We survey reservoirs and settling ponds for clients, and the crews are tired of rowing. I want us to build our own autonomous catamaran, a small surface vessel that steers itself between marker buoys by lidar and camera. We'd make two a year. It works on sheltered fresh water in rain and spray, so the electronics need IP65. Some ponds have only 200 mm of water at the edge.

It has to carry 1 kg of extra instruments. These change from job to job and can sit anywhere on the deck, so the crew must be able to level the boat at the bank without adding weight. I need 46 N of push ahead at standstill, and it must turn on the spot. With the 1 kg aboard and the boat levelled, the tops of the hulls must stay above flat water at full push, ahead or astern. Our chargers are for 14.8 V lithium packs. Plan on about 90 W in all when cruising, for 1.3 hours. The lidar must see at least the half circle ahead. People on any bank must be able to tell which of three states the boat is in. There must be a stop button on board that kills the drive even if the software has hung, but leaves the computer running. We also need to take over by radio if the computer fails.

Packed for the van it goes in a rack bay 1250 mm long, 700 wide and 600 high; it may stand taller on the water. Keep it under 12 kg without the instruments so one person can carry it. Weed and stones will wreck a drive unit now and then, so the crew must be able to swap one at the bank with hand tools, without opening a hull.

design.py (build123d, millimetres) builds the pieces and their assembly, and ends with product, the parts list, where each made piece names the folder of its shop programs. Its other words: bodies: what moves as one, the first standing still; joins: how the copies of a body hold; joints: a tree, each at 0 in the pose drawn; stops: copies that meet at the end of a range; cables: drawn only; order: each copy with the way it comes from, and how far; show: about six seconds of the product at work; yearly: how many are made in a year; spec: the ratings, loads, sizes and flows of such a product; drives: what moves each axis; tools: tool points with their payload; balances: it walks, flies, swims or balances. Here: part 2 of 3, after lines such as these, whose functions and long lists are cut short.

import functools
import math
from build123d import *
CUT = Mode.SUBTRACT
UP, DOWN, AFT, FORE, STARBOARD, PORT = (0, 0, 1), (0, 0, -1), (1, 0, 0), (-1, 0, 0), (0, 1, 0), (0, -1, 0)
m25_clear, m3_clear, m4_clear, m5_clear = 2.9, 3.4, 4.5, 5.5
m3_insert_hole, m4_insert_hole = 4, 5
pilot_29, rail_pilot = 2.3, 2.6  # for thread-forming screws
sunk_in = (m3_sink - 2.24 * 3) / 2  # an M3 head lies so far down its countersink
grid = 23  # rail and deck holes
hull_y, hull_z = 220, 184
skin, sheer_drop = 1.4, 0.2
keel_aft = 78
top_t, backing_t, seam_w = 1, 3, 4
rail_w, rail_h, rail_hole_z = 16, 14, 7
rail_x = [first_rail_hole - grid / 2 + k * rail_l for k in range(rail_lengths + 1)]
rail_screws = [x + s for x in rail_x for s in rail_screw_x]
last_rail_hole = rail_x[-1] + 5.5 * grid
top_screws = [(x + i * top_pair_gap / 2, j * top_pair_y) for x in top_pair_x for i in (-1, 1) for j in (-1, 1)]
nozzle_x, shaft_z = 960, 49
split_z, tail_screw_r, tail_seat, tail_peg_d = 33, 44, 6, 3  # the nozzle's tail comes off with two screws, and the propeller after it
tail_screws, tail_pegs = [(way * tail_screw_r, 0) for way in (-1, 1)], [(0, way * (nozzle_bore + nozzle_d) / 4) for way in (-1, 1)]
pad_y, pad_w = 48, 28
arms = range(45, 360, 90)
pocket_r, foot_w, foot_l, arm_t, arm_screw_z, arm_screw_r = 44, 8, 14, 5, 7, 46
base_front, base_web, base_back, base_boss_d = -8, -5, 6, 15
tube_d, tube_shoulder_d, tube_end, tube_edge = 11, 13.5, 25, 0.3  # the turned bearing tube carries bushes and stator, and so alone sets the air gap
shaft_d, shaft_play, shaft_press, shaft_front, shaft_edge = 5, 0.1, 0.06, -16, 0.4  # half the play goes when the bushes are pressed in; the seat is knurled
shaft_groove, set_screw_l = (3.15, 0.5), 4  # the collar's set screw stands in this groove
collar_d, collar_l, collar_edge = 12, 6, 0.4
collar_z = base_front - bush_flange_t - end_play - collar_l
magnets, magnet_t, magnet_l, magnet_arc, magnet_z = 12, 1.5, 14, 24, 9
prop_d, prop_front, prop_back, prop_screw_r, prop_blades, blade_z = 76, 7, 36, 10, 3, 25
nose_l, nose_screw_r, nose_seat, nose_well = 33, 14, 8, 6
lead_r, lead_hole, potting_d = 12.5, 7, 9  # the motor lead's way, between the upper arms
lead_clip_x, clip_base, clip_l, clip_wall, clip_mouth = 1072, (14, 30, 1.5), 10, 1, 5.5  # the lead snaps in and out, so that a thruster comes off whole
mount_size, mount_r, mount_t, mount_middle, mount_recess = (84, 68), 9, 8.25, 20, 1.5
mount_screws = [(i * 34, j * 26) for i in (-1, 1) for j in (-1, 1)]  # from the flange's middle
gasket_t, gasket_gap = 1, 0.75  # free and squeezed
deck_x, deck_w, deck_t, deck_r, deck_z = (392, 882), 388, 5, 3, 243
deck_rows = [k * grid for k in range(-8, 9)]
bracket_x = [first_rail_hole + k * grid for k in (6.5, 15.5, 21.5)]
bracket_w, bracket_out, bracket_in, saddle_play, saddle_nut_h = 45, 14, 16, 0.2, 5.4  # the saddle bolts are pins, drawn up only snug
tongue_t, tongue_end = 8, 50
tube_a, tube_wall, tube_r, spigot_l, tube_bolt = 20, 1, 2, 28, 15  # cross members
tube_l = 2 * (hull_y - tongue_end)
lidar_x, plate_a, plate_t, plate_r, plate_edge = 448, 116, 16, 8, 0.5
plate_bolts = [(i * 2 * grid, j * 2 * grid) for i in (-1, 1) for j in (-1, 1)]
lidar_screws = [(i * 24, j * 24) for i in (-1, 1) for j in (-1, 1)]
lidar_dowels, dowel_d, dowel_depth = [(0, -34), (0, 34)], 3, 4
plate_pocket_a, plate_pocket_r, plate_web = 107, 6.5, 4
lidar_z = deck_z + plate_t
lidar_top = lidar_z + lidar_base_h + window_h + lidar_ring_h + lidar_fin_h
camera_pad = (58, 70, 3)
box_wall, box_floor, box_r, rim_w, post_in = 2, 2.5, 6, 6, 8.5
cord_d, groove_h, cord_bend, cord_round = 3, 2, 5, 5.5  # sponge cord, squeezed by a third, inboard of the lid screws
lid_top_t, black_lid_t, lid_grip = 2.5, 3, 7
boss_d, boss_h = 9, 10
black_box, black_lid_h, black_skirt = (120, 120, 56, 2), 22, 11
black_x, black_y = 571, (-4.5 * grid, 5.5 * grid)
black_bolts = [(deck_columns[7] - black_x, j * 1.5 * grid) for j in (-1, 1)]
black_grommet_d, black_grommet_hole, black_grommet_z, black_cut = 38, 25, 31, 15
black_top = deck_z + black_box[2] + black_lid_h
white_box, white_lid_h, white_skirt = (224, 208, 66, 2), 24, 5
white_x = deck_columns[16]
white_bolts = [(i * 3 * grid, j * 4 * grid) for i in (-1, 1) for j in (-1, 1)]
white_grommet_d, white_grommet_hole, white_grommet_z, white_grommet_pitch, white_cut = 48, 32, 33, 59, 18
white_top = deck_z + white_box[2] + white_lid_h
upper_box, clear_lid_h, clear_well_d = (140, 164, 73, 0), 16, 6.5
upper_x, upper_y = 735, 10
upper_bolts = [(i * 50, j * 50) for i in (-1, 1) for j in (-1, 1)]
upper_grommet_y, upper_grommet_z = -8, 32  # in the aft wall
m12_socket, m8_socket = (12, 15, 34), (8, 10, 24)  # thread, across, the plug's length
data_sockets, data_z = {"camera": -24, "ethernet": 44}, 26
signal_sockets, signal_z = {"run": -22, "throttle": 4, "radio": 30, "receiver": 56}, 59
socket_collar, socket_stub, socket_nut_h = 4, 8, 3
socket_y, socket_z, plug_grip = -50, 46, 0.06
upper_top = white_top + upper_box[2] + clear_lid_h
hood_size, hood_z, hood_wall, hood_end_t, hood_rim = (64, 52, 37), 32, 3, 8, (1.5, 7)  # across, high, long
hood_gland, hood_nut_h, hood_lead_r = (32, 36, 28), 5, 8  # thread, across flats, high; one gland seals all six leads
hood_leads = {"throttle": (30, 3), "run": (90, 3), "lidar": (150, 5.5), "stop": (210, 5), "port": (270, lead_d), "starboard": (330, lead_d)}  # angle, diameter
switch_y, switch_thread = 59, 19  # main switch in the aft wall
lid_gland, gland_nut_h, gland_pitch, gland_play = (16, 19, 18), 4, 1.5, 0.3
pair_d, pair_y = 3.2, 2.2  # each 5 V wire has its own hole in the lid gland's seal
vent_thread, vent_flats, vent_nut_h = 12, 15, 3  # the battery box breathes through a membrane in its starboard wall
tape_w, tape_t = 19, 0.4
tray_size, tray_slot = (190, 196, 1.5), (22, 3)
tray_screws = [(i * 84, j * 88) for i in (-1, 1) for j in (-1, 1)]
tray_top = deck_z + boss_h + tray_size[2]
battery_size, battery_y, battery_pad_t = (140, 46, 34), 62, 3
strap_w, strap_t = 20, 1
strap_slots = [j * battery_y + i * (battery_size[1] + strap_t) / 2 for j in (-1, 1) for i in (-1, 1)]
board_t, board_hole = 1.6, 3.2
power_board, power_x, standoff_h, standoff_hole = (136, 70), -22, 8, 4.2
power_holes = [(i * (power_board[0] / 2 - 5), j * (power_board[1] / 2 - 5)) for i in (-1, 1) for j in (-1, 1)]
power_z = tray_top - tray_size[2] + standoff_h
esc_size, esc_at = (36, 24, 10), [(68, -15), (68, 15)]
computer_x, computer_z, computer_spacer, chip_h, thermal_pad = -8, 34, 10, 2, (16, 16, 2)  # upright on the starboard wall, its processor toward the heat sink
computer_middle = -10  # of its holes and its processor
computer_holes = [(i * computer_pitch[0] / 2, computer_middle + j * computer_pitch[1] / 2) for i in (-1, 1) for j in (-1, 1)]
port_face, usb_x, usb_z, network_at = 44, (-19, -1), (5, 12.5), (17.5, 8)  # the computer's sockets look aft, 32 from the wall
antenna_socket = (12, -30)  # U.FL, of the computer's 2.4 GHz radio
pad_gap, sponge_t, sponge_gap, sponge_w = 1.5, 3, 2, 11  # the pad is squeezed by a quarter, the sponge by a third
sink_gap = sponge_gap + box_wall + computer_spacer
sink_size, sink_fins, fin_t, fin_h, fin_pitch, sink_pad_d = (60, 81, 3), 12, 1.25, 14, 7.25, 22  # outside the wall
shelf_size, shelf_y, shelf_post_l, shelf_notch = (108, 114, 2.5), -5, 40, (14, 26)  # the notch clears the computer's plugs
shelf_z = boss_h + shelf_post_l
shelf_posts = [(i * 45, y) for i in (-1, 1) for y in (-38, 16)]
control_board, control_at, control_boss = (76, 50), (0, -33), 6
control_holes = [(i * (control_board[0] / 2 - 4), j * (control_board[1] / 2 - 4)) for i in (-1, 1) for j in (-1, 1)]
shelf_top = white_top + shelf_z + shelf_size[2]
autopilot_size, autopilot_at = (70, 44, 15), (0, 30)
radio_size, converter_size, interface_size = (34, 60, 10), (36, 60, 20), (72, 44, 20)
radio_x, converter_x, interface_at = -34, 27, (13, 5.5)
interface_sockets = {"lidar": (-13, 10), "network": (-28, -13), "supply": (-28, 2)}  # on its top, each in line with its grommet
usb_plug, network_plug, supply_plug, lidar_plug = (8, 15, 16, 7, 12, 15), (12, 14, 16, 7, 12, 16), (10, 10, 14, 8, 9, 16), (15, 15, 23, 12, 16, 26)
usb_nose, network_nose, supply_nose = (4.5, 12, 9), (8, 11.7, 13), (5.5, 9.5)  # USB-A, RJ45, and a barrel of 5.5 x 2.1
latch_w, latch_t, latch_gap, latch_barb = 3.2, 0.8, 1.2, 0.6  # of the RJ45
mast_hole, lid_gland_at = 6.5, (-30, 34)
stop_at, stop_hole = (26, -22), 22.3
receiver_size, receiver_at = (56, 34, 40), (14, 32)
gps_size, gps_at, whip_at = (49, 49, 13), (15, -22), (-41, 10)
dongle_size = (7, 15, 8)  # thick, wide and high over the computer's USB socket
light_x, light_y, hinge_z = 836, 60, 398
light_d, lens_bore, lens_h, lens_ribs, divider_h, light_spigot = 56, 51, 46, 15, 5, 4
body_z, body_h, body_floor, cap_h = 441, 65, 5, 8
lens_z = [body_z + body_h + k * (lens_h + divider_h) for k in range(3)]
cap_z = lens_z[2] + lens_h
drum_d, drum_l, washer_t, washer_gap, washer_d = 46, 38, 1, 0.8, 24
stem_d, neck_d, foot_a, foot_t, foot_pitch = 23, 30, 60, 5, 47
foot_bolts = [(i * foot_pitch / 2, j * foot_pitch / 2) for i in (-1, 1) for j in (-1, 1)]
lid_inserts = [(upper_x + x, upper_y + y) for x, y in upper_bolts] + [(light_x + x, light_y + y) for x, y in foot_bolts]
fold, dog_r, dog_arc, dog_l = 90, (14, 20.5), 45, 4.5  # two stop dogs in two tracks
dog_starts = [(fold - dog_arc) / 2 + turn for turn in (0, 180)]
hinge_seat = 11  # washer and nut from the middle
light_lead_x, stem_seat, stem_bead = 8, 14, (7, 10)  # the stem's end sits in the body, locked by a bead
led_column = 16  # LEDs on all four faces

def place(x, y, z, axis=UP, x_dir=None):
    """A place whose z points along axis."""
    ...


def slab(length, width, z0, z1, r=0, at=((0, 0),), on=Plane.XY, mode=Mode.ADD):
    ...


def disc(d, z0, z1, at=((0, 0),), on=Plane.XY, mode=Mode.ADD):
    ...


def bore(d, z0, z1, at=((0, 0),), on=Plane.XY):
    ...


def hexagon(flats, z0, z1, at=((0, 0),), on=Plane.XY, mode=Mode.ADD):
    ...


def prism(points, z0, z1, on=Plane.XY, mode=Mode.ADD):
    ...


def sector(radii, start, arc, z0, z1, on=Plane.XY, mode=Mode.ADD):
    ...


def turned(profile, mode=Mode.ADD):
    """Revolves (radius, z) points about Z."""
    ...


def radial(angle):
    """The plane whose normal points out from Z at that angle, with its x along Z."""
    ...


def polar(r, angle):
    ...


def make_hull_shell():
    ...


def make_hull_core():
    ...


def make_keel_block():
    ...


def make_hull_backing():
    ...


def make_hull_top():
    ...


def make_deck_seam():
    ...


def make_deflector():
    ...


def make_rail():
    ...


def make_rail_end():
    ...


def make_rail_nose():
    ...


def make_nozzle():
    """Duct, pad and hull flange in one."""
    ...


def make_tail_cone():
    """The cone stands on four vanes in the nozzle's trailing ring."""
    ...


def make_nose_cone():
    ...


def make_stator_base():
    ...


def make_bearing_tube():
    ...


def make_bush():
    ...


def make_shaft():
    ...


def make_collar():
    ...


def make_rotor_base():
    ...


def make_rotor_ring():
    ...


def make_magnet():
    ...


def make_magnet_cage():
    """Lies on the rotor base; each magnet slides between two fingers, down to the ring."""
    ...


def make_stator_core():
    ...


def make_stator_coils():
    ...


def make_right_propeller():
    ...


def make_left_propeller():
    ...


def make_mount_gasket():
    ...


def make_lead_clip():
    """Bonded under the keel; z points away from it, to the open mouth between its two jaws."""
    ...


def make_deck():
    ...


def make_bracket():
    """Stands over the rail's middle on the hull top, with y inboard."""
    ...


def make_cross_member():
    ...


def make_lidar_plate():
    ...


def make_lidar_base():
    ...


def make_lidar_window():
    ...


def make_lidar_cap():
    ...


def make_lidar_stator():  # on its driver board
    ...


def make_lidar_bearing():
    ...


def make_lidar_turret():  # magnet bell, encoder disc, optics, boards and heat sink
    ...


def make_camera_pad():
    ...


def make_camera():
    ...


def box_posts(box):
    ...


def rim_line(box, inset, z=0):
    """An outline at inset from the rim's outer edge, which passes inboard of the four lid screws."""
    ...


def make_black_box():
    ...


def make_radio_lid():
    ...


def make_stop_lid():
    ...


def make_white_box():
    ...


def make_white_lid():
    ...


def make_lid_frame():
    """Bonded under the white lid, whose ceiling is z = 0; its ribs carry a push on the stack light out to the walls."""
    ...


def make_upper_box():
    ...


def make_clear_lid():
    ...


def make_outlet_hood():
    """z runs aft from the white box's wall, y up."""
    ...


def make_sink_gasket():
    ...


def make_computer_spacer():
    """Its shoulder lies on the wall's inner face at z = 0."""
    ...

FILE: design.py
def make_tray():
    with BuildPart() as tray:
        with BuildSketch():
            RectangleRounded(*tray_size[:2], 5)
            with Locations(*tray_screws):
                Circle(m3_clear / 2, mode=CUT)
            with Locations(*[(power_x + x, y) for x, y in power_holes]):
                Circle(standoff_hole / 2, mode=CUT)
            with Locations(*[(0, y) for y in strap_slots]):
                SlotOverall(tray_slot[0] + 3, tray_slot[1], mode=CUT)
            with Locations(*[(i * 46, j * battery_y) for i in (-1, 1) for j in (-1, 1)]):
                RectangleRounded(40, 30, 6, mode=CUT)
            with Locations((tray_size[0] / 2, switch_y)):
                RectangleRounded(32, switch_thread + 4, 3, mode=CUT)  # lets the tray pass the main switch
        extrude(amount=tray_size[2])
    return tray.part


def make_battery_pad():
    with BuildPart() as pad:
        slab(battery_size[0], battery_size[1] - 4, 0, battery_pad_t, 3)
    return pad.part


def make_shelf():
    length, width, t = shelf_size
    bosses = [(control_at[0] + x, control_at[1] + y) for x, y in control_holes]
    with BuildPart() as shelf:
        slab(length, width, 0, t, 6, [(0, shelf_y)])
        slab(2 * shelf_notch[0], 2 * shelf_notch[1], 0, t, 4, [(length / 2, shelf_y + width / 2)], mode=CUT)
        disc(7, t, t + control_boss, bosses)
        bore(pilot_29, 0, t + control_boss, bosses)
        bore(m3_clear, 0, t, shelf_posts)
    return shelf.part


def board_of(size, holes):
    with BuildPart() as board:
        slab(*size, 0, board_t)
        bore(board_hole, 0, board_t, holes)
    return board.part


def make_power_board():
    return board_of(power_board, power_holes)


def make_control_board():
    return board_of(control_board, control_holes)


# ---------------------------------------------------------------- Stack light, bought

def make_light_foot():
    floor = white_top - hinge_z
    with BuildPart() as foot:
        slab(foot_a, foot_a, floor, floor + foot_t, 6)
        turned([(0, floor + foot_t), (neck_d / 2 + 5, floor + foot_t), (neck_d / 2, floor + 16), (neck_d / 2, -10), (0, -10)])
        bore(neck_d - 8, floor, -drum_d / 2 - 6)
        bore(drum_d + 0.8, -drum_l / 2, washer_gap / 2, on=Plane.YZ)
        disc(drum_d, washer_gap / 2, drum_l / 2, on=Plane.YZ)
        chamfer(foot.faces().filter_by(Axis.X).filter_by(lambda f: abs(f.center().X - drum_l / 2) < 0.01)[0].edges(), 1.5)
        bore(m5_clear, 0, drum_l / 2, on=Plane.YZ)
        bore(10.5, hinge_seat, drum_l / 2, on=Plane.YZ)
        for start in dog_starts:
            sector((dog_r[0] - 0.3, dog_r[1] + 0.3), start - fold - 0.3, dog_arc + fold + 0.6, 0, dog_l + 0.6, Plane.YZ, CUT)  # the dog's track
        bore(m4_clear, floor, floor + foot_t, foot_bolts)
    return foot.part


def make_light_knuckle():
    shoulder = body_z - hinge_z
    top, r = shoulder + stem_seat, stem_d / 2
    with BuildPart() as knuckle:
        turned([(0, 10), (neck_d / 2, 10), (neck_d / 2, drum_d / 2 + 1), (r, drum_d / 2 + 6), (r, top - 0.8), (r - 0.8, top), (0, top)])
        disc(stem_d + 2, shoulder + stem_bead[0], shoulder + stem_bead[1])
        bore(drum_d + 0.8, -washer_gap / 2, drum_l / 2, on=Plane.YZ)
        disc(drum_d, -drum_l / 2, -washer_gap / 2, on=Plane.YZ)
        chamfer(knuckle.faces().sort_by(Axis.X)[0].edges(), 1.5)
        for start in dog_starts:
            sector(dog_r, start, dog_arc, -washer_gap / 2, dog_l, Plane.YZ)
        bore(m5_clear, -drum_l / 2, 0, on=Plane.YZ)
        hexagon(8.3, -drum_l / 2, -hinge_seat, on=Plane.YZ, mode=CUT)
        slab(10, 5, shoulder - 12, top, 2, [(light_lead_x + 2.5, 0)], mode=CUT)  # the lead's way out
    return knuckle.part


def make_friction_washer():
    with BuildPart() as washer:
        disc(washer_d, 0, washer_t)
        bore(m5_clear, 0, washer_t)
    return washer.part


def tier_bead(z, mode=Mode.ADD):  # locks a lens on a spigot
    r = lens_bore / 2
    turned([(r - 1, z - 0.75), (r + 0.6, z - 0.75), (r + 0.6, z + 0.75), (r - 1, z + 0.75)], mode)


def make_light_body():
    r, spigot = light_d / 2, lens_bore / 2
    with BuildPart() as body:
        turned([(0, 0), (r, 0), (r, body_h), (spigot, body_h), (spigot, body_h + light_spigot), (spigot - 2, body_h + light_spigot), (spigot - 2, body_h - 3), (r - 2, body_h - 7), (r - 2, body_floor), (0, body_floor)])
        fillet(body.edges().sort_by(Axis.Z)[0], 4)
        tier_bead(body_h + light_spigot / 2)
        disc(stem_d + 8, body_floor, stem_seat + body_floor)
        bore(stem_d, 0, stem_seat)
        bore(stem_d + 2, *stem_bead)
        bore(3.2, stem_seat, stem_seat + body_floor, [(light_lead_x, 0)])  # the lead is sealed in
    return body.part


def make_led_board():  # folded to a square column
    top = cap_z + cap_h - 2 - body_z
    with BuildPart() as column:
        slab(led_column, led_column, stem_seat + body_floor, top)
        slab(led_column - 2, led_column - 2, stem_seat + body_floor, top, mode=CUT)
        for angle in range(0, 360, 90):
            slab(5, 5, led_column / 2, led_column / 2 + 1.5, at=[(z - body_z + lens_h * share, 0) for z in lens_z for share in (0.3, 0.7)], on=radial(angle))
    return column.part


def make_lens():
    pitch = lens_h / lens_ribs
    ribs = [point for k in range(lens_ribs) for point in ((light_d / 2 - 0.3, k * pitch), (light_d / 2, (k + 0.5) * pitch))]
    with BuildPart() as lens:
        turned([(lens_bore / 2, 0), *ribs, (light_d / 2 - 0.3, lens_h), (lens_bore / 2, lens_h)])
        for z in (light_spigot / 2, lens_h - light_spigot / 2):
            tier_bead(z, CUT)
    return lens.part


def make_tier_divider():
    r, spigot, top = light_d / 2, lens_bore / 2, divider_h + light_spigot
    with BuildPart() as divider:
        turned([(0, 1.5), (spigot - 2, 1.5), (spigot - 2, -light_spigot), (spigot, -light_spigot), (spigot, 0), (r, 0), (r, divider_h), (spigot, divider_h), (spigot, top), (spigot - 2, top), (spigot - 2, 3.5), (0, 3.5)])
        for z in (-light_spigot / 2, divider_h + light_spigot / 2):
            tier_bead(z)
        slab(led_column, led_column, 1.5, 3.5, mode=CUT)
    return divider.part


def make_light_cap():
    r, spigot = light_d / 2, lens_bore / 2
    with BuildPart() as cap:
        turned([(0, cap_h - 2), (spigot - 2, cap_h - 2), (spigot - 2, -light_spigot), (spigot, -light_spigot), (spigot, 0), (r, 0), (r, cap_h), (12, cap_h), (11, cap_h + 1), (0, cap_h + 1)])
        fillet(cap.edges().filter_by(GeomType.CIRCLE).group_by(SortBy.RADIUS)[-1].sort_by(Axis.Z)[-1], 2)
        tier_bead(-light_spigot / 2)
    return cap.part


# ---------------------------------------------------------------- Bought parts

def screw(kind, d, length):
    """The head's seat lies at z = 0 and the shank points down; a countersunk head ends at z = 0."""
    r = d / 2
    shank = [(r, 0.12 * d - length), (r - 0.12 * d, -length), (0, -length)]
    if kind == "socket":
        head, high = {2.5: 2.25, 3: 2.75, 4: 3.5, 5: 4.25}[d], d
        top = [(0, high), (head - 0.1 * d, high), (head, 0.9 * d), (head, 0), (r, 0)]
    elif kind == "button":
        head, high = 0.95 * d, 0.55 * d
        top = [(0, high), (0.4 * d, high), (0.7 * d, 0.4 * d), (head, 0.08 * d), (head, 0), (r, 0)]
    elif kind == "pan":
        head, high = 0.95 * d, 0.83 * d
        top = [(0, high), (0.62 * d, high), (head, 0.45 * d), (head, 0), (r, 0)]
        shank = [(r, 0.8 * d - length), (0.1 * d, -length), (0, -length)]
    else:
        head, high = 1.12 * d if kind == "countersunk" else d, 0
        top = [(0, 0), (head, 0), (r, r - head)]
    with BuildPart() as part:
        turned(top + shank)
        hexagon({"socket": 0.8, "pan": 0.55}.get(kind, 0.63) * d, high - (0.55 if kind == "socket" else 0.35) * d, high, mode=CUT)
    return part.part


def nut(d, flats, high, collar=0):
    with BuildPart() as part:
        hexagon(flats, 0, high)
        if collar:
            disc(flats - 0.6, high, high + collar)
        bore(d, 0, high + collar)
    return part.part


def sleeve(d, hole, z0, z1):
    with BuildPart() as part:
        disc(d, z0, z1)
        if hole:
            bore(hole, z0, z1)
    return part.part


def brick(size, r=2):
    with BuildPart() as part:
        slab(size[0], size[1], 0, size[2], r)
    return part.part


def make_deck_nut():
    with BuildPart() as part:
        turned([(2, 0), (3.5, 0), (3.5, 2), (2.8, 2), (2.8, 3.5), (3.5, 3.5), (3.5, 6), (2, 6)])
    return part.part


def grommet(d, hole, cut=0):
    """Stepped membrane grommet on a wall's outer face; cut is the hole that is opened for leads."""
    r, seat, steps = d / 2, hole / 2, 5 if cut else 6
    stairs = [(r * (1 - 0.13 * k), z) for k in range(steps) for z in (0.4 + 1.6 * k if k else 0, 2 + 1.6 * k)]
    top = stairs[-1][1]
    inside = [(cut / 2, top), (cut / 2, top - 1.2)] if cut else [(0, top), (0, top - 1.2), (0.25 * r, top - 1.2)]
    with BuildPart() as part:
        turned([*stairs, *inside, (seat - 2, 0), (seat - 2, -box_wall - 2), (seat - 0.5, -box_wall - 2), (seat + 1, -box_wall - 0.4), (seat + 1, -box_wall), (seat, -box_wall), (seat, 0)])
    return part.part


def gland(size, stub, leads):
    """Its seal has a hole for each of the leads: place and diameter."""
    d, flats, high = size
    r = flats / 2
    with BuildPart() as part:
        disc(d, -stub, 0.3 * high)
        hexagon(flats, 0, 0.2 * high)
        hexagon(flats, 0.3 * high, 0.7 * high)
        turned([(0, 0.7 * high), (r - 0.1, 0.7 * high), (0.94 * r, 0.88 * high), (0.74 * r, high), (0, high)])
        bore(0.75 * d, -stub, 0.5 * high)
        for at, across in leads:
            bore(across, 0, high, [at])
    return part.part


def make_vent():
    with BuildPart() as vent:
        disc(vent_thread, -5.5, 0)
        hexagon(vent_flats, 0, 3)
        turned([(0, 3), (7, 3), (7, 6), (5.5, 7.5), (0, 7.5)])
        bore(7, -5.5, 4)
    return vent.part


def round_socket(size):
    d, across, _ = size
    with BuildPart() as socket:
        disc(d, -socket_stub, socket_collar + 6)
        hexagon(across, 0, socket_collar)
    return socket.part


def round_plug(size):  # its coupling nut screws onto the socket
    d, across, length = size
    with BuildPart() as plug:
        turned([(d / 2, 0), (across / 2, 0), (across / 2, 9), (d / 2, 9), (d / 2, 10), (across / 2 - 0.5, 10), (across / 2 - 0.5, 0.7 * length), (d / 3, length), (0, length), (0, 6.5), (d / 2, 6.5)])
    return plug.part


def make_shelf_post():
    with BuildPart() as post:
        hexagon(5.5, 0, shelf_post_l)
        disc(3, -6, 0)
        bore(3, shelf_post_l - 8, shelf_post_l)
    return post.part


def tape(run):
    """A strip across x that follows (y, z) points and lies to their left."""
    with BuildPart() as strip:
        with BuildSketch(Plane.YZ):
            with BuildLine():
                Polyline(*run)
                offset(amount=tape_t, side=Side.LEFT, kind=Kind.INTERSECTION)
            make_face()
        extrude(amount=tape_w / 2, both=True)
    return strip.part


def make_lid_tape():
    """From the mast's foot down the port side of the lid."""
    edge, step = black_box[1] / 2 + black_box[3], black_box[3] + 1
    skirt = black_skirt - black_lid_h
    return tape([(-edge, -black_lid_h + 1), (-edge, skirt), (step - edge, -1), (step - edge + 1, 0.2), (-44, 2), (-13, 18.2)])


def make_antenna_tape():
    half, high = gps_size[1] / 2, gps_size[2]
    return tape([(-half - 32, 0), (-half - 8, 0), (-half, high - 1), (1 - half, high), (half - 1, high), (half, high - 1), (half + 8, 0), (half + 20, 0)])


def make_deck_tape():
    """Round the deck's port edge, at its aft corner."""
    edge = -deck_w / 2
    return tape([(edge + 6, -deck_t), (edge, -deck_t), (edge, 0), (edge + 20, 0)])


def entry_sealant(hole, cut):
    """Fills an opened grommet's tip round its leads."""
    top, depth = 8.4, 4
    inside = cut / 2 + (hole / 2 - 2 - cut / 2) * (depth - 1.2) / (top - 1.2)
    with BuildPart() as part:
        turned([(0, top + 1), (cut / 2 - 2, top + 1), (cut / 2, top), (cut / 2, top - 1.2), (inside, top - depth), (0, top - depth)])
    return part.part


def lid_seal(box):
    with BuildPart() as seal:
        with BuildSketch(Plane.XZ):
            with Locations((box[0] / 2 + box[3] - rim_w / 2, 0)):
                Circle(cord_d / 2)
        sweep(path=rim_line(box, rim_w / 2).wire())
    return seal.part


def make_battery_strap():
    width, high = battery_size[1], battery_size[2] + battery_pad_t + tray_size[2]
    middle = [(0, high / 2 - tray_size[2])]
    with BuildPart() as strap:
        slab(width + 2 * strap_t, high + 2 * strap_t, -strap_w / 2, strap_w / 2, strap_t, middle, Plane.YZ)
        slab(width, high, -strap_w / 2, strap_w / 2, 0, middle, Plane.YZ, CUT)
    return strap.part


def angled_plug(size):
    """The moulded body over the socket's face at z = 0; the lead leaves by the boot toward +x."""
    thick, wide, high, boot_d, boot_z, reach = size
    with BuildPart() as body:
        if thick == wide:
            disc(wide, 0, high)
        else:
            slab(thick, wide, 0, high, 2)
        chamfer(body.edges().group_by(Axis.Z)[-1], 1.5)
        disc(boot_d, 0, reach, [(0, boot_z)], Plane.YZ)
    return body.part


def make_usb_plug():
    with BuildPart() as plug:
        add(angled_plug(usb_plug))
        slab(usb_nose[0] + plug_grip, usb_nose[1], -usb_nose[2], 0)
    return plug.part


def make_network_plug():
    thick, wide, deep = network_nose
    inner = thick / 2 + latch_gap
    outer = inner + latch_t
    with BuildPart() as plug:
        add(angled_plug(network_plug))
        slab(thick, wide, -deep, 0)
        slab(2 * latch_gap + 2 * latch_t, latch_w + 1, 0, 6, at=[(outer, 0)], mode=CUT)
        prism([(thick / 2, -deep), (outer, 2 - deep), (outer, -5), (outer + latch_barb, -2), (outer, -2), (outer, 5), (inner, 5), (inner, 2 - deep), (thick / 2, 2 - deep)], -latch_w / 2, latch_w / 2, Plane.XZ)  # latch
    return plug.part


def network_socket(on):
    """An RJ45 mouth under that plane, with the slot and the catch for its plug's latch."""
    thick, wide, deep = network_nose
    outer = thick / 2 + latch_gap + latch_t
    slab(thick + 0.2, wide + 0.2, -deep - 0.2, 0, on=on, mode=CUT)
    slab(outer + 0.1, latch_w + 0.4, -deep - 0.2, 0, at=[((outer + 0.1) / 2, 0)], on=on, mode=CUT)
    slab(2 * latch_barb + 0.2, latch_w + 0.4, -5.5, -1.9, at=[(outer, 0)], on=on, mode=CUT)


def make_supply_plug():
    with BuildPart() as plug:
        add(angled_plug(supply_plug))
        disc(supply_nose[0] + plug_grip, -supply_nose[1], 0)
    return plug.part


def make_lidar_plug():  # its coupling nut screws onto the socket
    with BuildPart() as plug:
        add(angled_plug(lidar_plug))
        bore(m12_socket[0], 0, 6.5)
    return plug.part


def interface_port(name):
    return Plane((*interface_sockets[name], interface_size[2]), x_dir=PORT if name == "lidar" else FORE, z_dir=UP)


def make_lidar_interface():
    with BuildPart() as module:
        slab(*interface_size[:2], 0, interface_size[2], 2)
        disc(m12_socket[0], 0, 6, on=interface_port("lidar"))
        network_socket(interface_port("network"))
        bore(supply_nose[0], -supply_nose[1] - 0.5, 0, on=interface_port("supply"))
    return module.part


def computer_port(x, z):
    return Plane((x, port_face, z), x_dir=UP, z_dir=(0, 1, 0))


def make_computer():  # 85 x 56 board, holes 58 x 49
    with BuildPart() as computer:
        slab(56, 85, 0, 1.5, 3)
        bore(2.7, 0, 1.5, computer_holes)
        slab(15, 20, 1.5, 16, at=[(x, port_face - 10) for x in (*usb_x, network_at[0])])  # USB and network sockets
        for x in usb_x:
            for z in usb_z:
                slab(usb_nose[0], usb_nose[1] + 0.5, -usb_nose[2] - 0.5, 0, on=computer_port(x, z), mode=CUT)
        network_socket(computer_port(*network_at))
        slab(5, 51, 1.5, 10, at=[(24.5, computer_middle)])  # pin header
        disc(3, 1.5, 3.5, [antenna_socket])
        slab(*thermal_pad[:2], -chip_h, 0, at=[(0, computer_middle)])  # processor
    return computer.part


def make_heat_sink():  # in the computer's frame, with its face on z = 0
    high, long, base = sink_size
    middle = [(0, computer_middle)]
    with BuildPart() as sink:
        slab(high, long, -base, 0, at=middle)
        slab(high, fin_t, -base - fin_h, -base, at=[(0, computer_middle + (k - (sink_fins - 1) / 2) * fin_pitch) for k in range(sink_fins)])
        disc(sink_pad_d, 0, sink_gap - chip_h - pad_gap, middle)
        bore(m25_clear, -base, 0, computer_holes)
    return sink.part


def make_mast_antenna():
    with BuildPart() as antenna:
        disc(6, -8, 0)  # M6 bulkhead stub
        turned([(0, 0), (9, 0), (9, 4), (7.5, 28), (6.5, 30), (6.5, 108), (5.5, 110), (0, 110)])
        slab(20, 11, 108, 122, 4, [(4, 0)])
        disc(4.5, 112, 184, [(11, 0)])
        disc(5.2, 184, 191, [(11, 0)])  # end cap
        fillet(antenna.edges().sort_by(Axis.Z)[-1], 2)
    return antenna.part


def make_whip_antenna():
    with BuildPart() as antenna:
        slab(42, 42, 0, 3, 4)
        turned([(0, 3), (5, 3), (4.2, 51), (4.8, 52), (4.8, 59), (3.6, 62), (0, 63)])
    return antenna.part


def make_gps_antenna():
    with BuildPart() as antenna:
        slab(gps_size[0], gps_size[1], 0, gps_size[2], 7)
        fillet(antenna.edges().group_by(Axis.Z)[-1], 3)
    return antenna.part


def make_dongle():  # plugs straight into the computer
    with BuildPart() as dongle:
        slab(*dongle_size[:2], 0, dongle_size[2], 2)
        slab(usb_nose[0] + plug_grip, usb_nose[1], -usb_nose[2], 0)
    return dongle.part


def make_main_switch():  # 19 mm mounting
    with BuildPart() as body:
        turned([(0, 0), (7, 0), (7, 2), (10, 2), (11, 1), (11, 0), (switch_thread / 2, 0), (switch_thread / 2, -16), (8.5, -16), (8.5, -29), (0, -29)])
    return body.part


def make_stop_body():  # 22 mm mounting
    with BuildPart() as body:
        disc(30, 0, 4)
        disc(22, -14, 9)
        slab(18, 11, -38, -14, 1)
    return body.part


def make_stop_head():
    with BuildPart() as head:
        turned([(0, 9), (10, 9), (10, 14), (20, 15), (20, 21), (14, 24), (0, 25)])
    return head.part


def make_receiver():
    length, width, high = receiver_size
    with BuildPart() as receiver:
        slab(length, width, 0, high, 4)
        slab(length + 2, width + 2, high - 12, high - 9, 5)
        fillet(receiver.edges().group_by(Axis.Z)[-1], 2)
    return receiver.part


def make_lid_patch():
    with BuildPart() as patch:
        for z, size, y in ((0, (104, 84), -2), (2, (100, 80), -2), (9, (56, 36), 0), (18, (30, 26), 0)):
            with BuildSketch(Plane.XY.offset(z)):
                with Locations((0, y)):
                    RectangleRounded(*size, 10)
        loft(ruled=True)
        bore(18.2, 0, 18)
        hexagon(lid_gland[1] + 0.2, 0, 18, [lid_gland_at], mode=CUT)
    return patch.part


def make_cable_tie():
    with BuildPart() as tie:
        slab(rail_w + 2.4, 23, -1.5, 1.5, 1.5, [(0, 11)], Plane.YZ)
        slab(rail_w + 0.4, 21, -1.5, 1.5, 0.5, [(0, 11)], Plane.YZ, CUT)
        slab(4.5, 4.5, 22, 26.5, at=[(0, -4)])
    return tie.part


def make_inline_plug():
    with BuildPart() as plug:
        turned([(0, -24), (6, -24), (8, -16), (8, -6), (9.5, -6), (9.5, 6), (8, 6), (8, 16), (6, 24), (0, 24)])
        for angle in range(0, 360, 90):
            slab(2, 5, 6.5, 10, at=[(z, 0) for z in (-12, -4, 4, 12)], on=radial(angle), mode=CUT)  # grip slots
    return plug.part


# ---------------------------------------------------------------- Places

sides = (-1, 1)
hulls = [Location((0, way * hull_y, hull_z)) for way in sides]
thrusters = [place(nozzle_x, way * hull_y, shaft_z, AFT) for way in sides]
mounts = [Location((nozzle_x + mount_middle, way * hull_y, shaft_z + pad_y)) for way in sides]
brackets = [Location((x, way * hull_y, hull_z), (0, 0, 90 + 90 * way)) for way in sides for x in bracket_x]
saddle_x = [x + way * grid / 2 for x in bracket_x for way in sides]
tube_z = deck_z - deck_t - tube_a / 2
lidar = Location((lidar_x, 0, lidar_z))
blacks = [Location((black_x, y, deck_z)) for y in black_y]
black_lids = [box * Pos(0, 0, black_box[2]) for box in blacks]
white = Location((white_x, 0, deck_z))
white_lid = white * Pos(0, 0, white_box[2])
upper = Location((upper_x, upper_y, white_top))
clear_lid = upper * Pos(0, 0, upper_box[2])
hood = place(white_x + white_box[0] / 2, 0, deck_z + hood_z, AFT)
hinge = Location((light_x, light_y, hinge_z))

lidded = [(black_lids[0], black_box), (black_lids[1], black_box), (white_lid, white_box), (clear_lid, upper_box)]
under_lidar = [(lidar_x + x, y) for x, y in plate_bolts]
under_boxes = [(black_x + x, middle + y) for middle in black_y for x, y in black_bolts] + [(white_x + x, y) for x, y in white_bolts]
computer = upper * place(computer_x, upper_box[1] / 2 - box_wall - computer_spacer, computer_z, PORT, DOWN)
dongle_port, camera_port = (computer * computer_port(x, usb_z[1]).location for x in usb_x)
interface = blacks[1] * Pos(*interface_at, box_floor)
lidar_port, supply_port = (interface * interface_port(name).location for name in ("lidar", "supply"))
network_ports = [computer * computer_port(*network_at).location, interface * interface_port("network").location]
sockets = [upper * place(way * upper_box[0] / 2, socket_y, socket_z, (way, 0, 0)) for way in sides]
charge_at = (786, -132, 266)
inline_plugs = [((985, -72, 248), (4, -7, -2.5)), ((982, 50, 238), (2, 3, -3.5))]  # middle and direction
coil_tape, lidar_lead_d = ((597, 13, 421), (-1, 0, 1)), 9


def on_wall(box, size, way, along, z):
    """A place on the outer face of the wall that looks toward way."""
    return box * place(way[0] * size[0] / 2 + abs(way[1]) * along, way[1] * size[1] / 2 + abs(way[0]) * along, z, way)


shut_white = [(PORT, -1), (PORT, 0), (PORT, 1), (STARBOARD, -1), (STARBOARD, 0), (AFT, -1), (FORE, 1)]
open_white = [(FORE, -1), (FORE, 0)]
shut_black = [(0, FORE), (0, PORT), (0, STARBOARD), (1, STARBOARD)]
open_black = [(0, AFT), (1, FORE), (1, PORT), (1, AFT)]
black_inlets = [on_wall(blacks[k], black_box, way, 0, black_grommet_z) for k, way in open_black] + [on_wall(upper, upper_box, AFT, upper_grommet_y, upper_grommet_z)]
white_inlets = [on_wall(white, white_box, way, k * white_grommet_pitch, white_grommet_z) for way, k in open_white]
main_switch = on_wall(white, white_box, AFT, switch_y, white_grommet_z)
vent = on_wall(white, white_box, STARBOARD, white_grommet_pitch, white_grommet_z)
data_places = [on_wall(upper, upper_box, FORE, y, data_z) for y in data_sockets.values()]
signal_places = [on_wall(upper, upper_box, FORE, y, signal_z) for y in signal_sockets.values()]

if __name__ == "__main__":
    hull_shell, hull_core, keel, backing, hull_top, seam, deflector = make_hull_shell(), make_hull_core(), make_keel_block(), make_hull_backing(), make_hull_top(), make_deck_seam(), make_deflector()
    rail, rail_end, rail_nose, cable_tie = make_rail(), make_rail_end(), make_rail_nose(), make_cable_tie()
    nozzle, tail_cone, nose_cone, stator_base, stator, cage = make_nozzle(), make_tail_cone(), make_nose_cone(), make_stator_base(), make_stator_core(), make_magnet_cage()
    bearing_tube, coils, gasket, lead_clip, potting = make_bearing_tube(), make_stator_coils(), make_mount_gasket(), make_lead_clip(), sleeve(potting_d, 0, base_web, base_back)
    bush, shaft, collar, rotor_base, rotor_ring, magnet = make_bush(), make_shaft(), make_collar(), make_rotor_base(), make_rotor_ring(), make_magnet()
    bracket, cross_member, deck_nut, lidar_bearing = make_bracket(), make_cross_member(), make_deck_nut(), make_lidar_bearing()
    black, black_seal, battery_pad, strap, shelf_post = make_black_box(), lid_seal(black_box), make_battery_pad(), make_battery_strap(), make_shelf_post()
    (data_socket, data_plug, data_nut), (signal_socket, signal_plug, signal_nut) = ((round_socket(size), round_plug(size), nut(*size[:2], socket_nut_h)) for size in (m12_socket, m8_socket))
    angled_usb, angled_network, inline_plug, lens, divider = make_usb_plug(), make_network_plug(), make_inline_plug(), make_lens(), make_tier_divider()
    white_sealant, black_sealant = entry_sealant(white_grommet_hole, white_cut), entry_sealant(black_grommet_hole, black_cut)
    white_grommet, white_entry = grommet(white_grommet_d, white_grommet_hole), grommet(white_grommet_d, white_grommet_hole, white_cut)
    black_grommet, black_entry = grommet(black_grommet_d, black_grommet_hole), grommet(black_grommet_d, black_grommet_hole, black_cut)
    short_insert, long_insert, m4_insert = sleeve(m3_insert_hole, 3, -4, 0), sleeve(m3_insert_hole, 3, -6, 0), sleeve(m4_insert_hole, 4, -6, 0)
    m4_lock_nut, m4_washer, sealing_washer, sink_washer = nut(4, 7, 3.2, 1.8), sleeve(9, 4.3, 0, 0.8), sleeve(7.2, 4.1, 0, 1), sleeve(5.6, 2.6, 0, 1)
    socket_m25x6, socket_m25x10, socket_m3x8, socket_m3x12 = screw("socket", 2.5, 6), screw("socket", 2.5, 10), screw("socket", 3, 8), screw("socket", 3, 12)
    socket_m4x20, socket_m4x25, socket_m4x30 = (screw("socket", 4, length) for length in (20, 25, 30))
    button_m3x8 = screw("button", 3, 8)
    button_m4x12, button_m4x16 = (screw("button", 4, length) for length in (12, 16))
    sunk_m3x12, rail_screw, m3_nut = screw("countersunk", 3, 12), screw("forming", 3, 14), nut(3, 5.5, 2.4)
    pan_29, set_screw, spacer = screw("pan", 2.9, 9.5), sleeve(3, 0, -set_screw_l, 0), make_computer_spacer()
    dowel, standoff, battery, esc = sleeve(dowel_d, 0, 0, 8), sleeve(standoff_hole, 3, 0, standoff_h), brick(battery_size), brick(esc_size)

    assembly = Compound(children=[
        Location((0, 0, deck_z - deck_t)) * make_deck(),  # Deck-1
        Location((deck_x[1] - deck_r - tape_w / 2, 0, deck_z)) * make_deck_tape(),  # Deck tape-1
        *[at * bracket for k, at in enumerate(brackets) if k % 3 != 1],  # Bracket
        *[at * bracket for at in brackets[1::3]],  # Blue bracket
        *[Location((x, 0, tube_z)) * cross_member for x in bracket_x],  # Cross member
        *[place(x - tube_a / 2, way * (tube_l / 2 - tube_bolt), tube_z, FORE) * socket_m4x25 for x in bracket_x for way in sides],  # Spigot bolt
        *[place(x + tube_a / 2, way * (tube_l / 2 - tube_bolt), tube_z, AFT) * m4_lock_nut for x in bracket_x for way in sides],  # Spigot nut
        *[place(x, way * (hull_y - bracket_in + saddle_nut_h), hull_z + rail_hole_z, (0, -way, 0)) * m4_lock_nut for way in sides for x in saddle_x],  # Saddle nut
        *[place(x, way * (hull_y + bracket_out), hull_z + rail_hole_z, (0, way, 0)) * socket_m4x30 for way in sides for x in saddle_x],  # Saddle bolt
        *[place(x, way * deck_rows[-1], deck_z - deck_t - tongue_t, DOWN) * socket_m4x20 for way in sides for x in saddle_x],  # Deck bolt
        *[Location((x, way * deck_rows[-1], deck_z)) * deck_nut for way in sides for x in saddle_x],  # Deck nut

        *[at * hull_shell for at in hulls],  # Hull shell
        *[at * hull_core for at in hulls],  # Hull core
        *[at * Pos(nozzle_x + mount_middle, 0, skin - keel_aft) * keel for at in hulls],  # Keel block
        *[at * place(nozzle_x + mount_middle + x, y, skin - keel_aft, DOWN) * m4_insert for at in hulls for x, y in mount_screws],  # Keel insert
        *[at * Pos(0, 0, -top_t - backing_t) * backing for at in hulls],  # Hull backing
        *[at * Pos(0, 0, -top_t) * hull_top for at in hulls],  # Hull top
        *[at * Pos(0, 0, -top_t) * seam for at in hulls],  # Deck seam
        *[at * deflector for at in hulls],  # Deflector
        *[at * Pos(x, 0, 0) * rail for at in hulls for x in rail_x[:-1]],  # Rail
        *[at * Pos(rail_x[-1], 0, 0) * rail_end for at in hulls],  # Rail end
        *[at * Pos(rail_x[0], 0, 0) * rail_nose for at in hulls],  # Rail nose
        *[at * place(x, 0, -top_t - backing_t, DOWN) * rail_screw for at in hulls for x in rail_screws],  # Rail screw
        *[at * Pos(x, y, 0) * button_m3x8 for at in hulls for x, y in top_screws],  # Top screw
        *[at * place(x, y, -top_t - backing_t, DOWN) * m3_nut for at in hulls for x, y in top_screws],  # Top nut
        *[at * Pos(last_rail_hole, 0, rail_hole_z) * cable_tie for at in hulls],  # Cable tie
        *[at * place(lead_clip_x, 0, -keel_aft, DOWN) * lead_clip for at in hulls],  # Lead clip

        *[at * Pos(0, 0, mount_t + (gasket_gap - gasket_t) / 2) * gasket for at in mounts],  # Mount gasket
        *[at * place(x, y, mount_recess, DOWN) * sealing_washer for at in mounts for x, y in mount_screws],  # Mount washer
        *[at * place(x, y, mount_recess - 1, DOWN) * button_m4x16 for at in mounts for x, y in mount_screws],  # Mount screw
        *[at * nozzle for at in thrusters],  # Nozzle
        *[at * tail_cone for at in thrusters],  # Tail cone
        *[at * Pos(x, y, split_z) * long_insert for at in thrusters for x, y in tail_screws],  # Tail insert
        *[at * Pos(x, y, split_z + tail_seat) * socket_m3x12 for at in thrusters for x, y in tail_screws],  # Tail screw
        *[at * stator_base for at in thrusters],  # Stator base
        *[at * radial(angle).location * Pos(arm_screw_z, 0, arm_screw_r) * pan_29 for at in thrusters for angle in arms],  # Arm screw
        *[at * bearing_tube for at in thrusters],  # Bearing tube
        *[at * end * bush for at in thrusters for end in (place(0, 0, base_front, DOWN), Pos(0, 0, tube_end))],  # Bush
        *[at * stator for at in thrusters],  # Stator core
        *[at * coils for at in thrusters],  # Stator coils
        *[at * Pos(0, lead_r, 0) * potting for at in thrusters],  # Lead potting
        *[at * nose_cone for at in thrusters],  # Nose cone
        *[at * place(way * nose_screw_r, 0, base_front, DOWN) * short_insert for at in thrusters for way in sides],  # Nose insert
        *[at * place(way * nose_screw_r, 0, base_front - nose_seat, DOWN) * socket_m3x12 for at in thrusters for way in sides],  # Nose screw
        *[at * shaft for at in thrusters],  # Shaft
        *[at * Pos(0, 0, collar_z) * collar for at in thrusters],  # Collar
        *[at * radial(0).location * Pos(collar_z + collar_l / 2, 0, (shaft_d - shaft_play) / 2 - shaft_groove[1] + set_screw_l) * set_screw for at in thrusters],  # Set screw
        *[at * rotor_base for at in thrusters],  # Rotor base
        *[at * rotor_ring for at in thrusters],  # Rotor ring
        *[at * cage for at in thrusters],  # Magnet cage
        *[at * Rot(0, 0, k * 360 / magnets) * magnet for at in thrusters for k in range(magnets)],  # Magnet
        thrusters[0] * make_left_propeller(),  # Left propeller-1
        thrusters[1] * make_right_propeller(),  # Right propeller-1
        *[at * Pos(way * prop_screw_r, 0, prop_back) * button_m3x8 for at in thrusters for way in sides],  # Propeller screw

        Location((lidar_x, 0, deck_z)) * make_lidar_plate(),  # Lidar plate-1
        *[lidar * Pos(x, y, -plate_web) * dowel for x, y in lidar_dowels],  # Dowel
        *[lidar * place(x, y, -plate_web, DOWN) * socket_m3x8 for x, y in lidar_screws],  # Lidar screw
        *[lidar * Pos(x, y, 0) * m4_washer for x, y in plate_bolts],  # Plate washer
        *[lidar * Pos(x, y, 0.8) * socket_m4x30 for x, y in plate_bolts],  # Plate bolt
        lidar * make_lidar_base(),  # Lidar base-1
        lidar * make_lidar_stator(),  # Lidar stator-1
        *[lidar * Pos(0, 0, z) * lidar_bearing for z in (19, 25)],  # Lidar bearing
        lidar * make_lidar_turret(),  # Lidar turret-1
        lidar * make_lidar_window(),  # Lidar window-1
        lidar * make_lidar_cap(),  # Lidar cap-1
        Location((lidar_x - 3, 0, lidar_top)) * make_camera_pad(),  # Camera pad-1
        Location((lidar_x, 0, lidar_top + camera_pad[2])) * make_camera(),  # Camera-1

        *[place(x, y, deck_z - deck_t, DOWN) * m4_washer for x, y in under_lidar + under_boxes],  # Deck washer
        *[place(x, y, deck_z - deck_t - 0.8, DOWN) * m4_lock_nut for x, y in under_lidar + under_boxes],  # Lock nut
        *[Location((x, y, deck_z + box_floor)) * sealing_washer for x, y in under_boxes],  # Box washer
        *[Location((x, y, deck_z + box_floor + 1)) * button_m4x16 for x, y in under_boxes],  # Box screw
        *[lid * place(x, y, 0) * long_insert for lid, box in lidded for x, y in box_posts(box)],  # Lid insert
        *[lid * Pos(x, y, lid_grip - sunk_in) * sunk_m3x12 for lid, box in lidded[:3] for x, y in box_posts(box)],  # Lid screw
        *[clear_lid * Pos(x, y, lid_grip) * socket_m3x12 for x, y in box_posts(upper_box)],  # Clear lid screw
        *[on_wall(blacks[k], black_box, way, 0, black_grommet_z) * black_grommet for k, way in shut_black],  # Black grommet
        *[at * black_entry for at in black_inlets],  # Black entry
        *[at * black_sealant for at in black_inlets],  # Black entry sealant
        *[on_wall(white, white_box, way, k * white_grommet_pitch, white_grommet_z) * white_grommet for way, k in shut_white],  # White grommet
        *[at * white_entry for at in white_inlets],  # White entry
        *[at * white_sealant for at in white_inlets],  # White entry sealant

        *[at * black for at in blacks],  # Black box
        *[at * Pos(0, 0, cord_d / 2 - groove_h) * black_seal for at in black_lids],  # Black seal
        blacks[0] * Pos(radio_x, 0, box_floor) * brick(radio_size),  # Radio-1
        blacks[0] * Pos(converter_x, 0, box_floor) * brick(converter_size),  # Converter-1
        black_lids[0] * make_radio_lid(),  # Radio lid-1
        Location((black_x, black_y[0], black_top)) * make_mast_antenna(),  # Mast antenna-1
        place(black_x, black_y[0], black_top - black_lid_t, DOWN) * nut(6, 10, 3),  # Mast nut-1
        Location((black_x + lid_gland_at[0], black_y[0] + lid_gland_at[1], black_top)) * gland(lid_gland, 8, [((0, way * pair_y), pair_d) for way in sides]),  # Lid gland-1
        place(black_x + lid_gland_at[0], black_y[0] + lid_gland_at[1], black_top - black_lid_t, DOWN) * nut(*lid_gland[:2], gland_nut_h),  # Gland nut-1
        Location((black_x, black_y[0], black_top)) * make_lid_patch(),  # Lid patch-1
        Location((black_x, black_y[0], black_top)) * make_lid_tape(),  # Lid tape-1
        interface * make_lidar_interface(),  # Lidar interface-1
        lidar_port * make_lidar_plug(),  # Lidar plug-1
        supply_port * make_supply_plug(),  # Supply plug-1
        black_lids[1] * make_stop_lid(),  # Stop lid-1
        Location((black_x + stop_at[0], black_y[1] + stop_at[1], black_top)) * make_stop_body(),  # Stop switch-1
        Location((black_x + stop_at[0], black_y[1] + stop_at[1], black_top)) * make_stop_head(),  # Stop button-1
        place(black_x + stop_at[0], black_y[1] + stop_at[1], black_top - black_lid_t, DOWN) * sleeve(28, 22, 0, 6),  # Stop ring-1
        Location((black_x + receiver_at[0], black_y[1] + receiver_at[1], black_top)) * make_receiver(),  # Receiver-1

        white * make_white_box(),  # White box-1
        white_lid * Pos(0, 0, cord_d / 2 - groove_h) * lid_seal(white_box),  # White seal-1
        white_lid * make_white_lid(),  # White lid-1
        Location((white_x, 0, white_top - lid_top_t)) * make_lid_frame(),  # Lid frame-1
        vent * make_vent(),  # Vent-1
        vent * place(0, 0, -box_wall, DOWN) * nut(vent_thread, vent_flats, vent_nut_h),  # Vent nut-1
        hood * make_outlet_hood(),  # Outlet hood-1
        main_switch * make_main_switch(),  # Main switch-1
        main_switch * sleeve(13.8, 0, 0, 1.5),  # Main button-1
        main_switch * place(0, 0, -box_wall, DOWN) * nut(switch_thread, 22, 3),  # Switch nut-1
        hood * Pos(0, 0, hood_size[2]) * gland(hood_gland, 9, [(polar(hood_lead_r, angle), d) for angle, d in hood_leads.values()]),  # Hood gland-1
        hood * Pos(0, 0, hood_size[2] - hood_end_t) * nut(*hood_gland[:2], hood_nut_h),  # Hood gland nut-1
        hood * place(-hood_size[0] / 2, -6, 19, FORE) * brick((26, tape_w, tape_t), 0),  # Hood tape-1
        Location((white_x, 0, tray_top - tray_size[2])) * make_tray(),  # Tray-1
        *[place(*at, Vector(way).normalized(), Vector(way).cross(Vector(UP))) * inline_plug for at, way in inline_plugs],  # Inline plug
        place(*charge_at, AFT) * sleeve(13, 0, 0, 18),  # Charging plug-1
        place(*coil_tape[0], coil_tape[1], STARBOARD) * sleeve(lidar_lead_d + 3, lidar_lead_d, -tape_w / 2, tape_w / 2),  # Coil tape-1
        *[white * Pos(x, y, boss_h) * long_insert for x, y in tray_screws],  # Tray insert
        *[Location((white_x + x, y, tray_top)) * button_m3x8 for x, y in tray_screws],  # Tray screw
        *[Location((white_x + power_x + x, y, tray_top - tray_size[2])) * standoff for x, y in power_holes],  # Standoff
        Location((white_x + power_x, 0, power_z)) * make_power_board(),  # Power board-1
        *[Location((white_x + power_x + x, y, power_z + board_t)) * button_m3x8 for x, y in power_holes],  # Board screw
        *[Location((white_x + x, y, tray_top)) * esc for x, y in esc_at],  # Speed controller
        *[Location((white_x, way * battery_y, tray_top)) * battery_pad for way in sides],  # Battery pad
        *[Location((white_x, way * battery_y, tray_top + battery_pad_t)) * battery for way in sides],  # Battery
        *[Location((white_x, way * battery_y, tray_top)) * strap for way in sides],  # Battery strap
        *[Location((x, y, white_top - lid_top_t)) * m4_insert for x, y in lid_inserts],  # Top insert
        *[upper * Pos(x, y, box_floor) * sealing_washer for x, y in upper_bolts],  # Sealing washer
        *[upper * Pos(x, y, box_floor + 1) * button_m4x12 for x, y in upper_bolts],  # Upper box screw
        *[Location((light_x + x, light_y + y, white_top + foot_t)) * button_m4x16 for x, y in foot_bolts],  # Foot screw

        upper * make_upper_box(),  # Upper box-1
        clear_lid * Pos(0, 0, cord_d / 2 - groove_h) * lid_seal(upper_box),  # Upper seal-1
        clear_lid * make_clear_lid(),  # Clear lid-1
        sockets[0] * data_socket,  # Power socket-1
        sockets[0] * place(0, 0, -box_wall, DOWN) * data_nut,  # Power socket nut-1
        sockets[0] * Pos(0, 0, socket_collar) * data_plug,  # Power plug-1
        sockets[1] * data_socket,  # Control socket-1
        sockets[1] * place(0, 0, -box_wall, DOWN) * data_nut,  # Control socket nut-1
        sockets[1] * Pos(0, 0, socket_collar) * data_plug,  # Control plug-1
        *[at * data_socket for at in data_places],  # Data socket
        *[at * place(0, 0, -box_wall, DOWN) * data_nut for at in data_places],  # Data socket nut
        *[at * Pos(0, 0, socket_collar) * data_plug for at in data_places],  # Data plug
        *[at * signal_socket for at in signal_places],  # Signal socket
        *[at * place(0, 0, -box_wall, DOWN) * signal_nut for at in signal_places],  # Signal socket nut
        *[at * Pos(0, 0, socket_collar) * signal_plug for at in signal_places],  # Signal plug
        computer * make_computer(),  # Computer-1
        camera_port * angled_usb,  # USB plug-1
        dongle_port * make_dongle(),  # Network dongle-1
        *[at * angled_network for at in network_ports],  # Network plug
        *[computer * Pos(x, y, 1.5) * socket_m25x6 for x, y in computer_holes],  # Computer screw
        *[computer * Pos(x, y, -computer_spacer) * spacer for x, y in computer_holes],  # Computer spacer
        computer * Pos(0, computer_middle, -chip_h - thermal_pad[2]) * brick(thermal_pad),  # Thermal pad-1
        computer * Pos(0, 0, -sink_gap) * make_heat_sink(),  # Heat sink-1
        computer * Pos(0, 0, (sponge_gap - sponge_t) / 2 - sink_gap) * make_sink_gasket(),  # Sink gasket-1
        *[computer * place(x, y, -sink_gap - sink_size[2], DOWN) * sink_washer for x, y in computer_holes],  # Sink washer
        *[computer * place(x, y, -sink_gap - sink_size[2] - 1, DOWN) * socket_m25x10 for x, y in computer_holes],  # Sink screw
        *[upper * Pos(x, y, boss_h) * long_insert for x, y in shelf_posts],  # Post insert
        *[upper * Pos(x, y, boss_h) * shelf_post for x, y in shelf_posts],  # Shelf post
        upper * Pos(0, 0, shelf_z) * make_shelf(),  # Shelf-1
        *[upper * Pos(x, y, shelf_z + shelf_size[2]) * button_m3x8 for x, y in shelf_posts],  # Shelf screw
        Location((upper_x + control_at[0], upper_y + control_at[1], shelf_top + control_boss)) * make_control_board(),  # Control board-1
        *[Location((upper_x + control_at[0] + x, upper_y + control_at[1] + y, shelf_top + control_boss + board_t)) * pan_29 for x, y in control_holes],  # Control screw
        Location((upper_x + autopilot_at[0], upper_y + autopilot_at[1], shelf_top)) * brick(autopilot_size, 5),  # Autopilot-1
        Location((upper_x + gps_at[0], upper_y + gps_at[1], upper_top)) * make_gps_antenna(),  # Satellite antenna-1
        Location((upper_x + gps_at[0], upper_y + gps_at[1], upper_top)) * make_antenna_tape(),  # Antenna tape-1
        Location((upper_x + whip_at[0], upper_y + whip_at[1], upper_top)) * make_whip_antenna(),  # Whip antenna-1

        hinge * make_light_foot(),  # Light foot-1
        hinge * make_light_knuckle(),  # Light knuckle-1
        hinge * place(-washer_t / 2, 0, 0, AFT) * make_friction_washer(),  # Friction washer-1
        hinge * place(hinge_seat, 0, 0, AFT) * sleeve(10, 5.3, 0, 1),  # Hinge washer-1
        hinge * place(hinge_seat + 1, 0, 0, AFT) * screw("socket", 5, 30),  # Hinge bolt-1
        hinge * place(-hinge_seat, 0, 0, FORE) * nut(5, 8, 4.7, 1.5),  # Hinge nut-1
        Location((light_x, light_y, body_z)) * make_light_body(),  # Light body-1
        Location((light_x, light_y, body_z)) * make_led_board(),  # LED board-1
        Location((light_x, light_y, lens_z[0])) * lens,  # Green lens-1
        Location((light_x, light_y, lens_z[1])) * lens,  # Amber lens-1
        Location((light_x, light_y, lens_z[2])) * lens,  # Red lens-1
        *[Location((light_x, light_y, z + lens_h)) * divider for z in lens_z[:2]],  # Tier divider
        Location((light_x, light_y, cap_z)) * make_light_cap(),  # Light cap-1
    ])


# ---------------------------------------------------------------- Product

def some(name, count, first=1):
    return [f"{name}-{k}" for k in range(first, first + count)]


def share(side, **counts):
    """The copies that belong to one hull: 0 is port, 1 starboard."""
    return [copy for name, count in counts.items() for copy in some(name.replace("_", " "), count, side * count + 1)]


def put(copies, way=UP, travel=120):
    return {"put": [copies] if isinstance(copies, str) else copies, "from": list(way), "travel": travel}


def poured(*copies):
    return {"put": list(copies), "in_place": "poured"}


def group(name, *steps):
    first = steps[0]
    return {"group": name, "steps": [{"put": [first]}, *steps[1:]]}


def made(material, finish, folder=None):
    return {"folder": folder, "material": material, "finish": finish}


def bought(name, finish=None, material=None, grams=None, **more):
    return {key: value for key, value in {"bought": name, "finish": finish, "material": material, "grams": grams, **more}.items() if value is not None}


def thread(male, d, pitch, start, end):
    return {"male": male, "d": d, "pitch": pitch, "from": list(start), "to": list(end)}


def ring_nut(name, finish, material, d, pitch, high):
    return bought(f"{name} M{d} x {pitch}", finish, material, threads=[thread(False, d, pitch, (0, 0, 0), (0, 0, high))])


def connector(name, size, poles, grams):
    """Socket, nut and plug; each lead's pair has its own number of poles or its own key, so that none can be swapped."""
    d = size[0]
    return {f"{name} socket": bought(f"M{d} panel socket with O-ring, {poles} poles, IP67", "stainless steel", grams=grams, threads=[thread(True, d, 1, (0, 0, 0), (0, 0, -socket_stub)), thread(True, d, 1, (0, 0, socket_collar), (0, 0, socket_collar + 6))]),
            f"{name} socket nut": ring_nut("panel nut", "stainless steel", "stainless steel 316", d, 1, socket_nut_h),
            f"{name} plug": bought(f"M{d} cable plug with coupling nut, {poles} poles, IP67", "black plastic", grams=grams, threads=[thread(False, d, 1, (0, 0, 0), (0, 0, 6.5))])}


def stainless(name):
    return bought(name, "stainless steel", "stainless steel 316")


lidar_unit = "sealed spinning lidar, 360 degrees, 10 to 20 rev/s, direct brushless motor, 14.8 V 16 W, IP67"
stator_unit = "wound stator 28 x 12, 9 coils in three phases, dipped in epoxy, bore 11 with a flat, 14.8 V 130 W"
stop_unit = "emergency stop button 22 mm, latching, normally closed, 24 V 3 A, IP65"  # both switches come with a gasket for the panel
switch_unit = "latching push switch 19 mm, 24 V 5 A, IP67"
sealant = bought("polyurethane marine sealant, black", "black rubber", "rubber")
light_unit = "LED signal tower 56 mm on a folding foot with gasket, red, amber and green all round, 12 to 24 V 3 W, IP65"
duct_tape = "self-adhesive cloth tape 19 wide"
pieces = {
    "Deck": made("plywood", "#5a5c60 paint"),
    "Bracket": made("resin", "#c4c3bd plastic"), "Blue bracket": made("resin", "#262b45 plastic", "bracket"),
    "Cross member": made("aluminium 6063-T6", "aluminium"),
    "Hull shell": made("ASA", "#e0a51a plastic"), "Hull core": made("foam", "#9fc4dc plastic"), "Keel block": made("ASA", "grey plastic"),
    "Hull backing": made("plywood", "plywood"), "Hull top": made("ASA", "#6c6d72 plastic"), "Deflector": made("PETG", "#26262a plastic"),
    "Rail": made("PETG", "#35363a plastic"), "Rail end": made("PETG", "#35363a plastic"), "Rail nose": made("PETG", "#77767d plastic"),
    "Mount gasket": made("rubber EPDM", "black rubber"), "Nozzle": made("PA12", "black plastic"), "Tail cone": made("PA12", "black plastic"),
    "Nose cone": made("PA12", "black plastic"), "Stator base": made("PA12", "black plastic"), "Magnet cage": made("resin", "grey plastic"),
    "Left propeller": made("PA12", "#4f8fe0 plastic"), "Right propeller": made("PA12", "#4f8fe0 plastic"),
    "Bearing tube": made("aluminium 6061-T6", "aluminium"), "Bush": made("acetal (POM)", "white plastic"), "Shaft": made("stainless steel 316", "stainless steel"),
    "Collar": made("stainless steel 316", "stainless steel"), "Rotor base": made("aluminium 6061-T6", "aluminium"), "Rotor ring": made("stainless steel 430", "stainless steel"),
    "Lidar plate": made("aluminium 6061-T6", "aluminium"), "Camera pad": made("cork", "#c79f7e cork"),
    "Outlet hood": made("PETG", "#e6e7ee paint"), "Lid frame": made("PETG", "white plastic"),
    "Sink gasket": made("foam", "black rubber"),  # soft closed-cell EPDM sponge
    "Computer spacer": made("brass C360", "brass"),
    "Shelf": made("ASA", "#e4e4e2 plastic"),  # pale, since the sun falls on it
    "Tray": made("aluminium 5052-H32", "aluminium"), "Battery pad": made("foam", "black rubber"),
    "Power board": made("FR4", "green"), "Control board": made("FR4", "green"),

    # Stock boxes, with their holes cut to this design
    **{name: bought(f"moulded {what}, IP65, drilled", finish, material) for name, what, finish, material in (
        ("Black box", "junction box 120 x 120 x 56", "#141516 plastic", "ASA"), ("Radio lid", "junction box lid 120 x 120 x 22", "#141516 plastic", "ASA"), ("Stop lid", "junction box cover 120 x 120 x 22", "#141516 plastic", "ASA"),
        ("White box", "junction box 224 x 208 x 66", "#dcdfec plastic", "ASA"), ("White lid", "junction box lid 224 x 208 x 24", "#dcdfec plastic", "ASA"),
        ("Upper box", "electronics enclosure 164 x 140 x 73", "#d0cfca plastic", "ASA"), ("Clear lid", "clear enclosure lid 164 x 140 x 16", "clear", "PC"))},
    **{name: bought(light_unit, finish, material) for name, finish, material in (
        *[(name, "white plastic", "ASA") for name in ("Light foot", "Light knuckle", "Light body", "Tier divider", "Light cap")], ("LED board", "white", "FR4"), ("Friction washer", "black rubber", "rubber EPDM"),
        ("Green lens", "#1fcf6c plastic", "PC"), ("Amber lens", "#ffc414 plastic", "PC"), ("Red lens", "#ec2a38 plastic", "PC"))},
    "Stator core": bought(stator_unit, "#3d7a4f paint", "electrical steel M270-35A", 26), "Stator coils": bought(stator_unit, "copper", "copper", 16),
    "Magnet": bought("arc magnet 14 x 6.5 x 1.5, NdFeB, epoxy-coated", "blackened steel", grams=1),
    "Lidar base": bought(lidar_unit, "#d4d5d8 paint", grams=160, threads=[thread(False, 3, 0.5, (x, y, 0), (x, y, 6)) for x, y in lidar_screws]),
    "Lidar stator": bought(lidar_unit, "copper", grams=40), "Lidar bearing": bought(lidar_unit, "steel", grams=7), "Lidar turret": bought(lidar_unit, "black plastic", grams=110),
    "Lidar window": bought(lidar_unit, "#050507 plastic", grams=20), "Lidar cap": bought(lidar_unit, "#c6c7ca paint", grams=105),
    "Camera": bought("twin-lens USB camera, 5 V 1.5 W", "#1c1c1f plastic", grams=70),
    "Battery": bought("lithium-polymer battery 4S 14.8 V 5 Ah, with XT60 lead and a 30 A protection board that balances it and reads its thermistor", "#30343c plastic", grams=480),
    "Battery strap": bought("hook-and-loop strap 20 x 200 with a self-adhesive middle", "red plastic", "fabric", 5),
    "Speed controller": bought("reversible sensorless brushless speed controller 14.8 V 30 A", "#2a58b0 plastic", grams=17),

    "Computer": bought("single-board computer 85 x 56, processor on its underside, 2.4 GHz radio with antenna socket, 5 V 7 W", "#1d6b3a plastic", grams=55),
    "Heat sink": bought("finned heat sink 81 x 60 x 17 with a raised pad, for an 85 x 56 computer, anodised, 3.5 K/W", "aluminium", "aluminium 6063-T6"),
    "Thermal pad": bought("self-adhesive extra-soft thermal gap pad 16 x 16 x 2, 6 W/mK", "grey rubber", "silicone"),
    "Shelf post": bought("hexagon spacer M3 x 40, male and female", "aluminium", "aluminium 6061-T6", threads=[thread(True, 3, 0.5, (0, 0, 0), (0, 0, -6)), thread(False, 3, 0.5, (0, 0, shelf_post_l), (0, 0, shelf_post_l - 8))]),
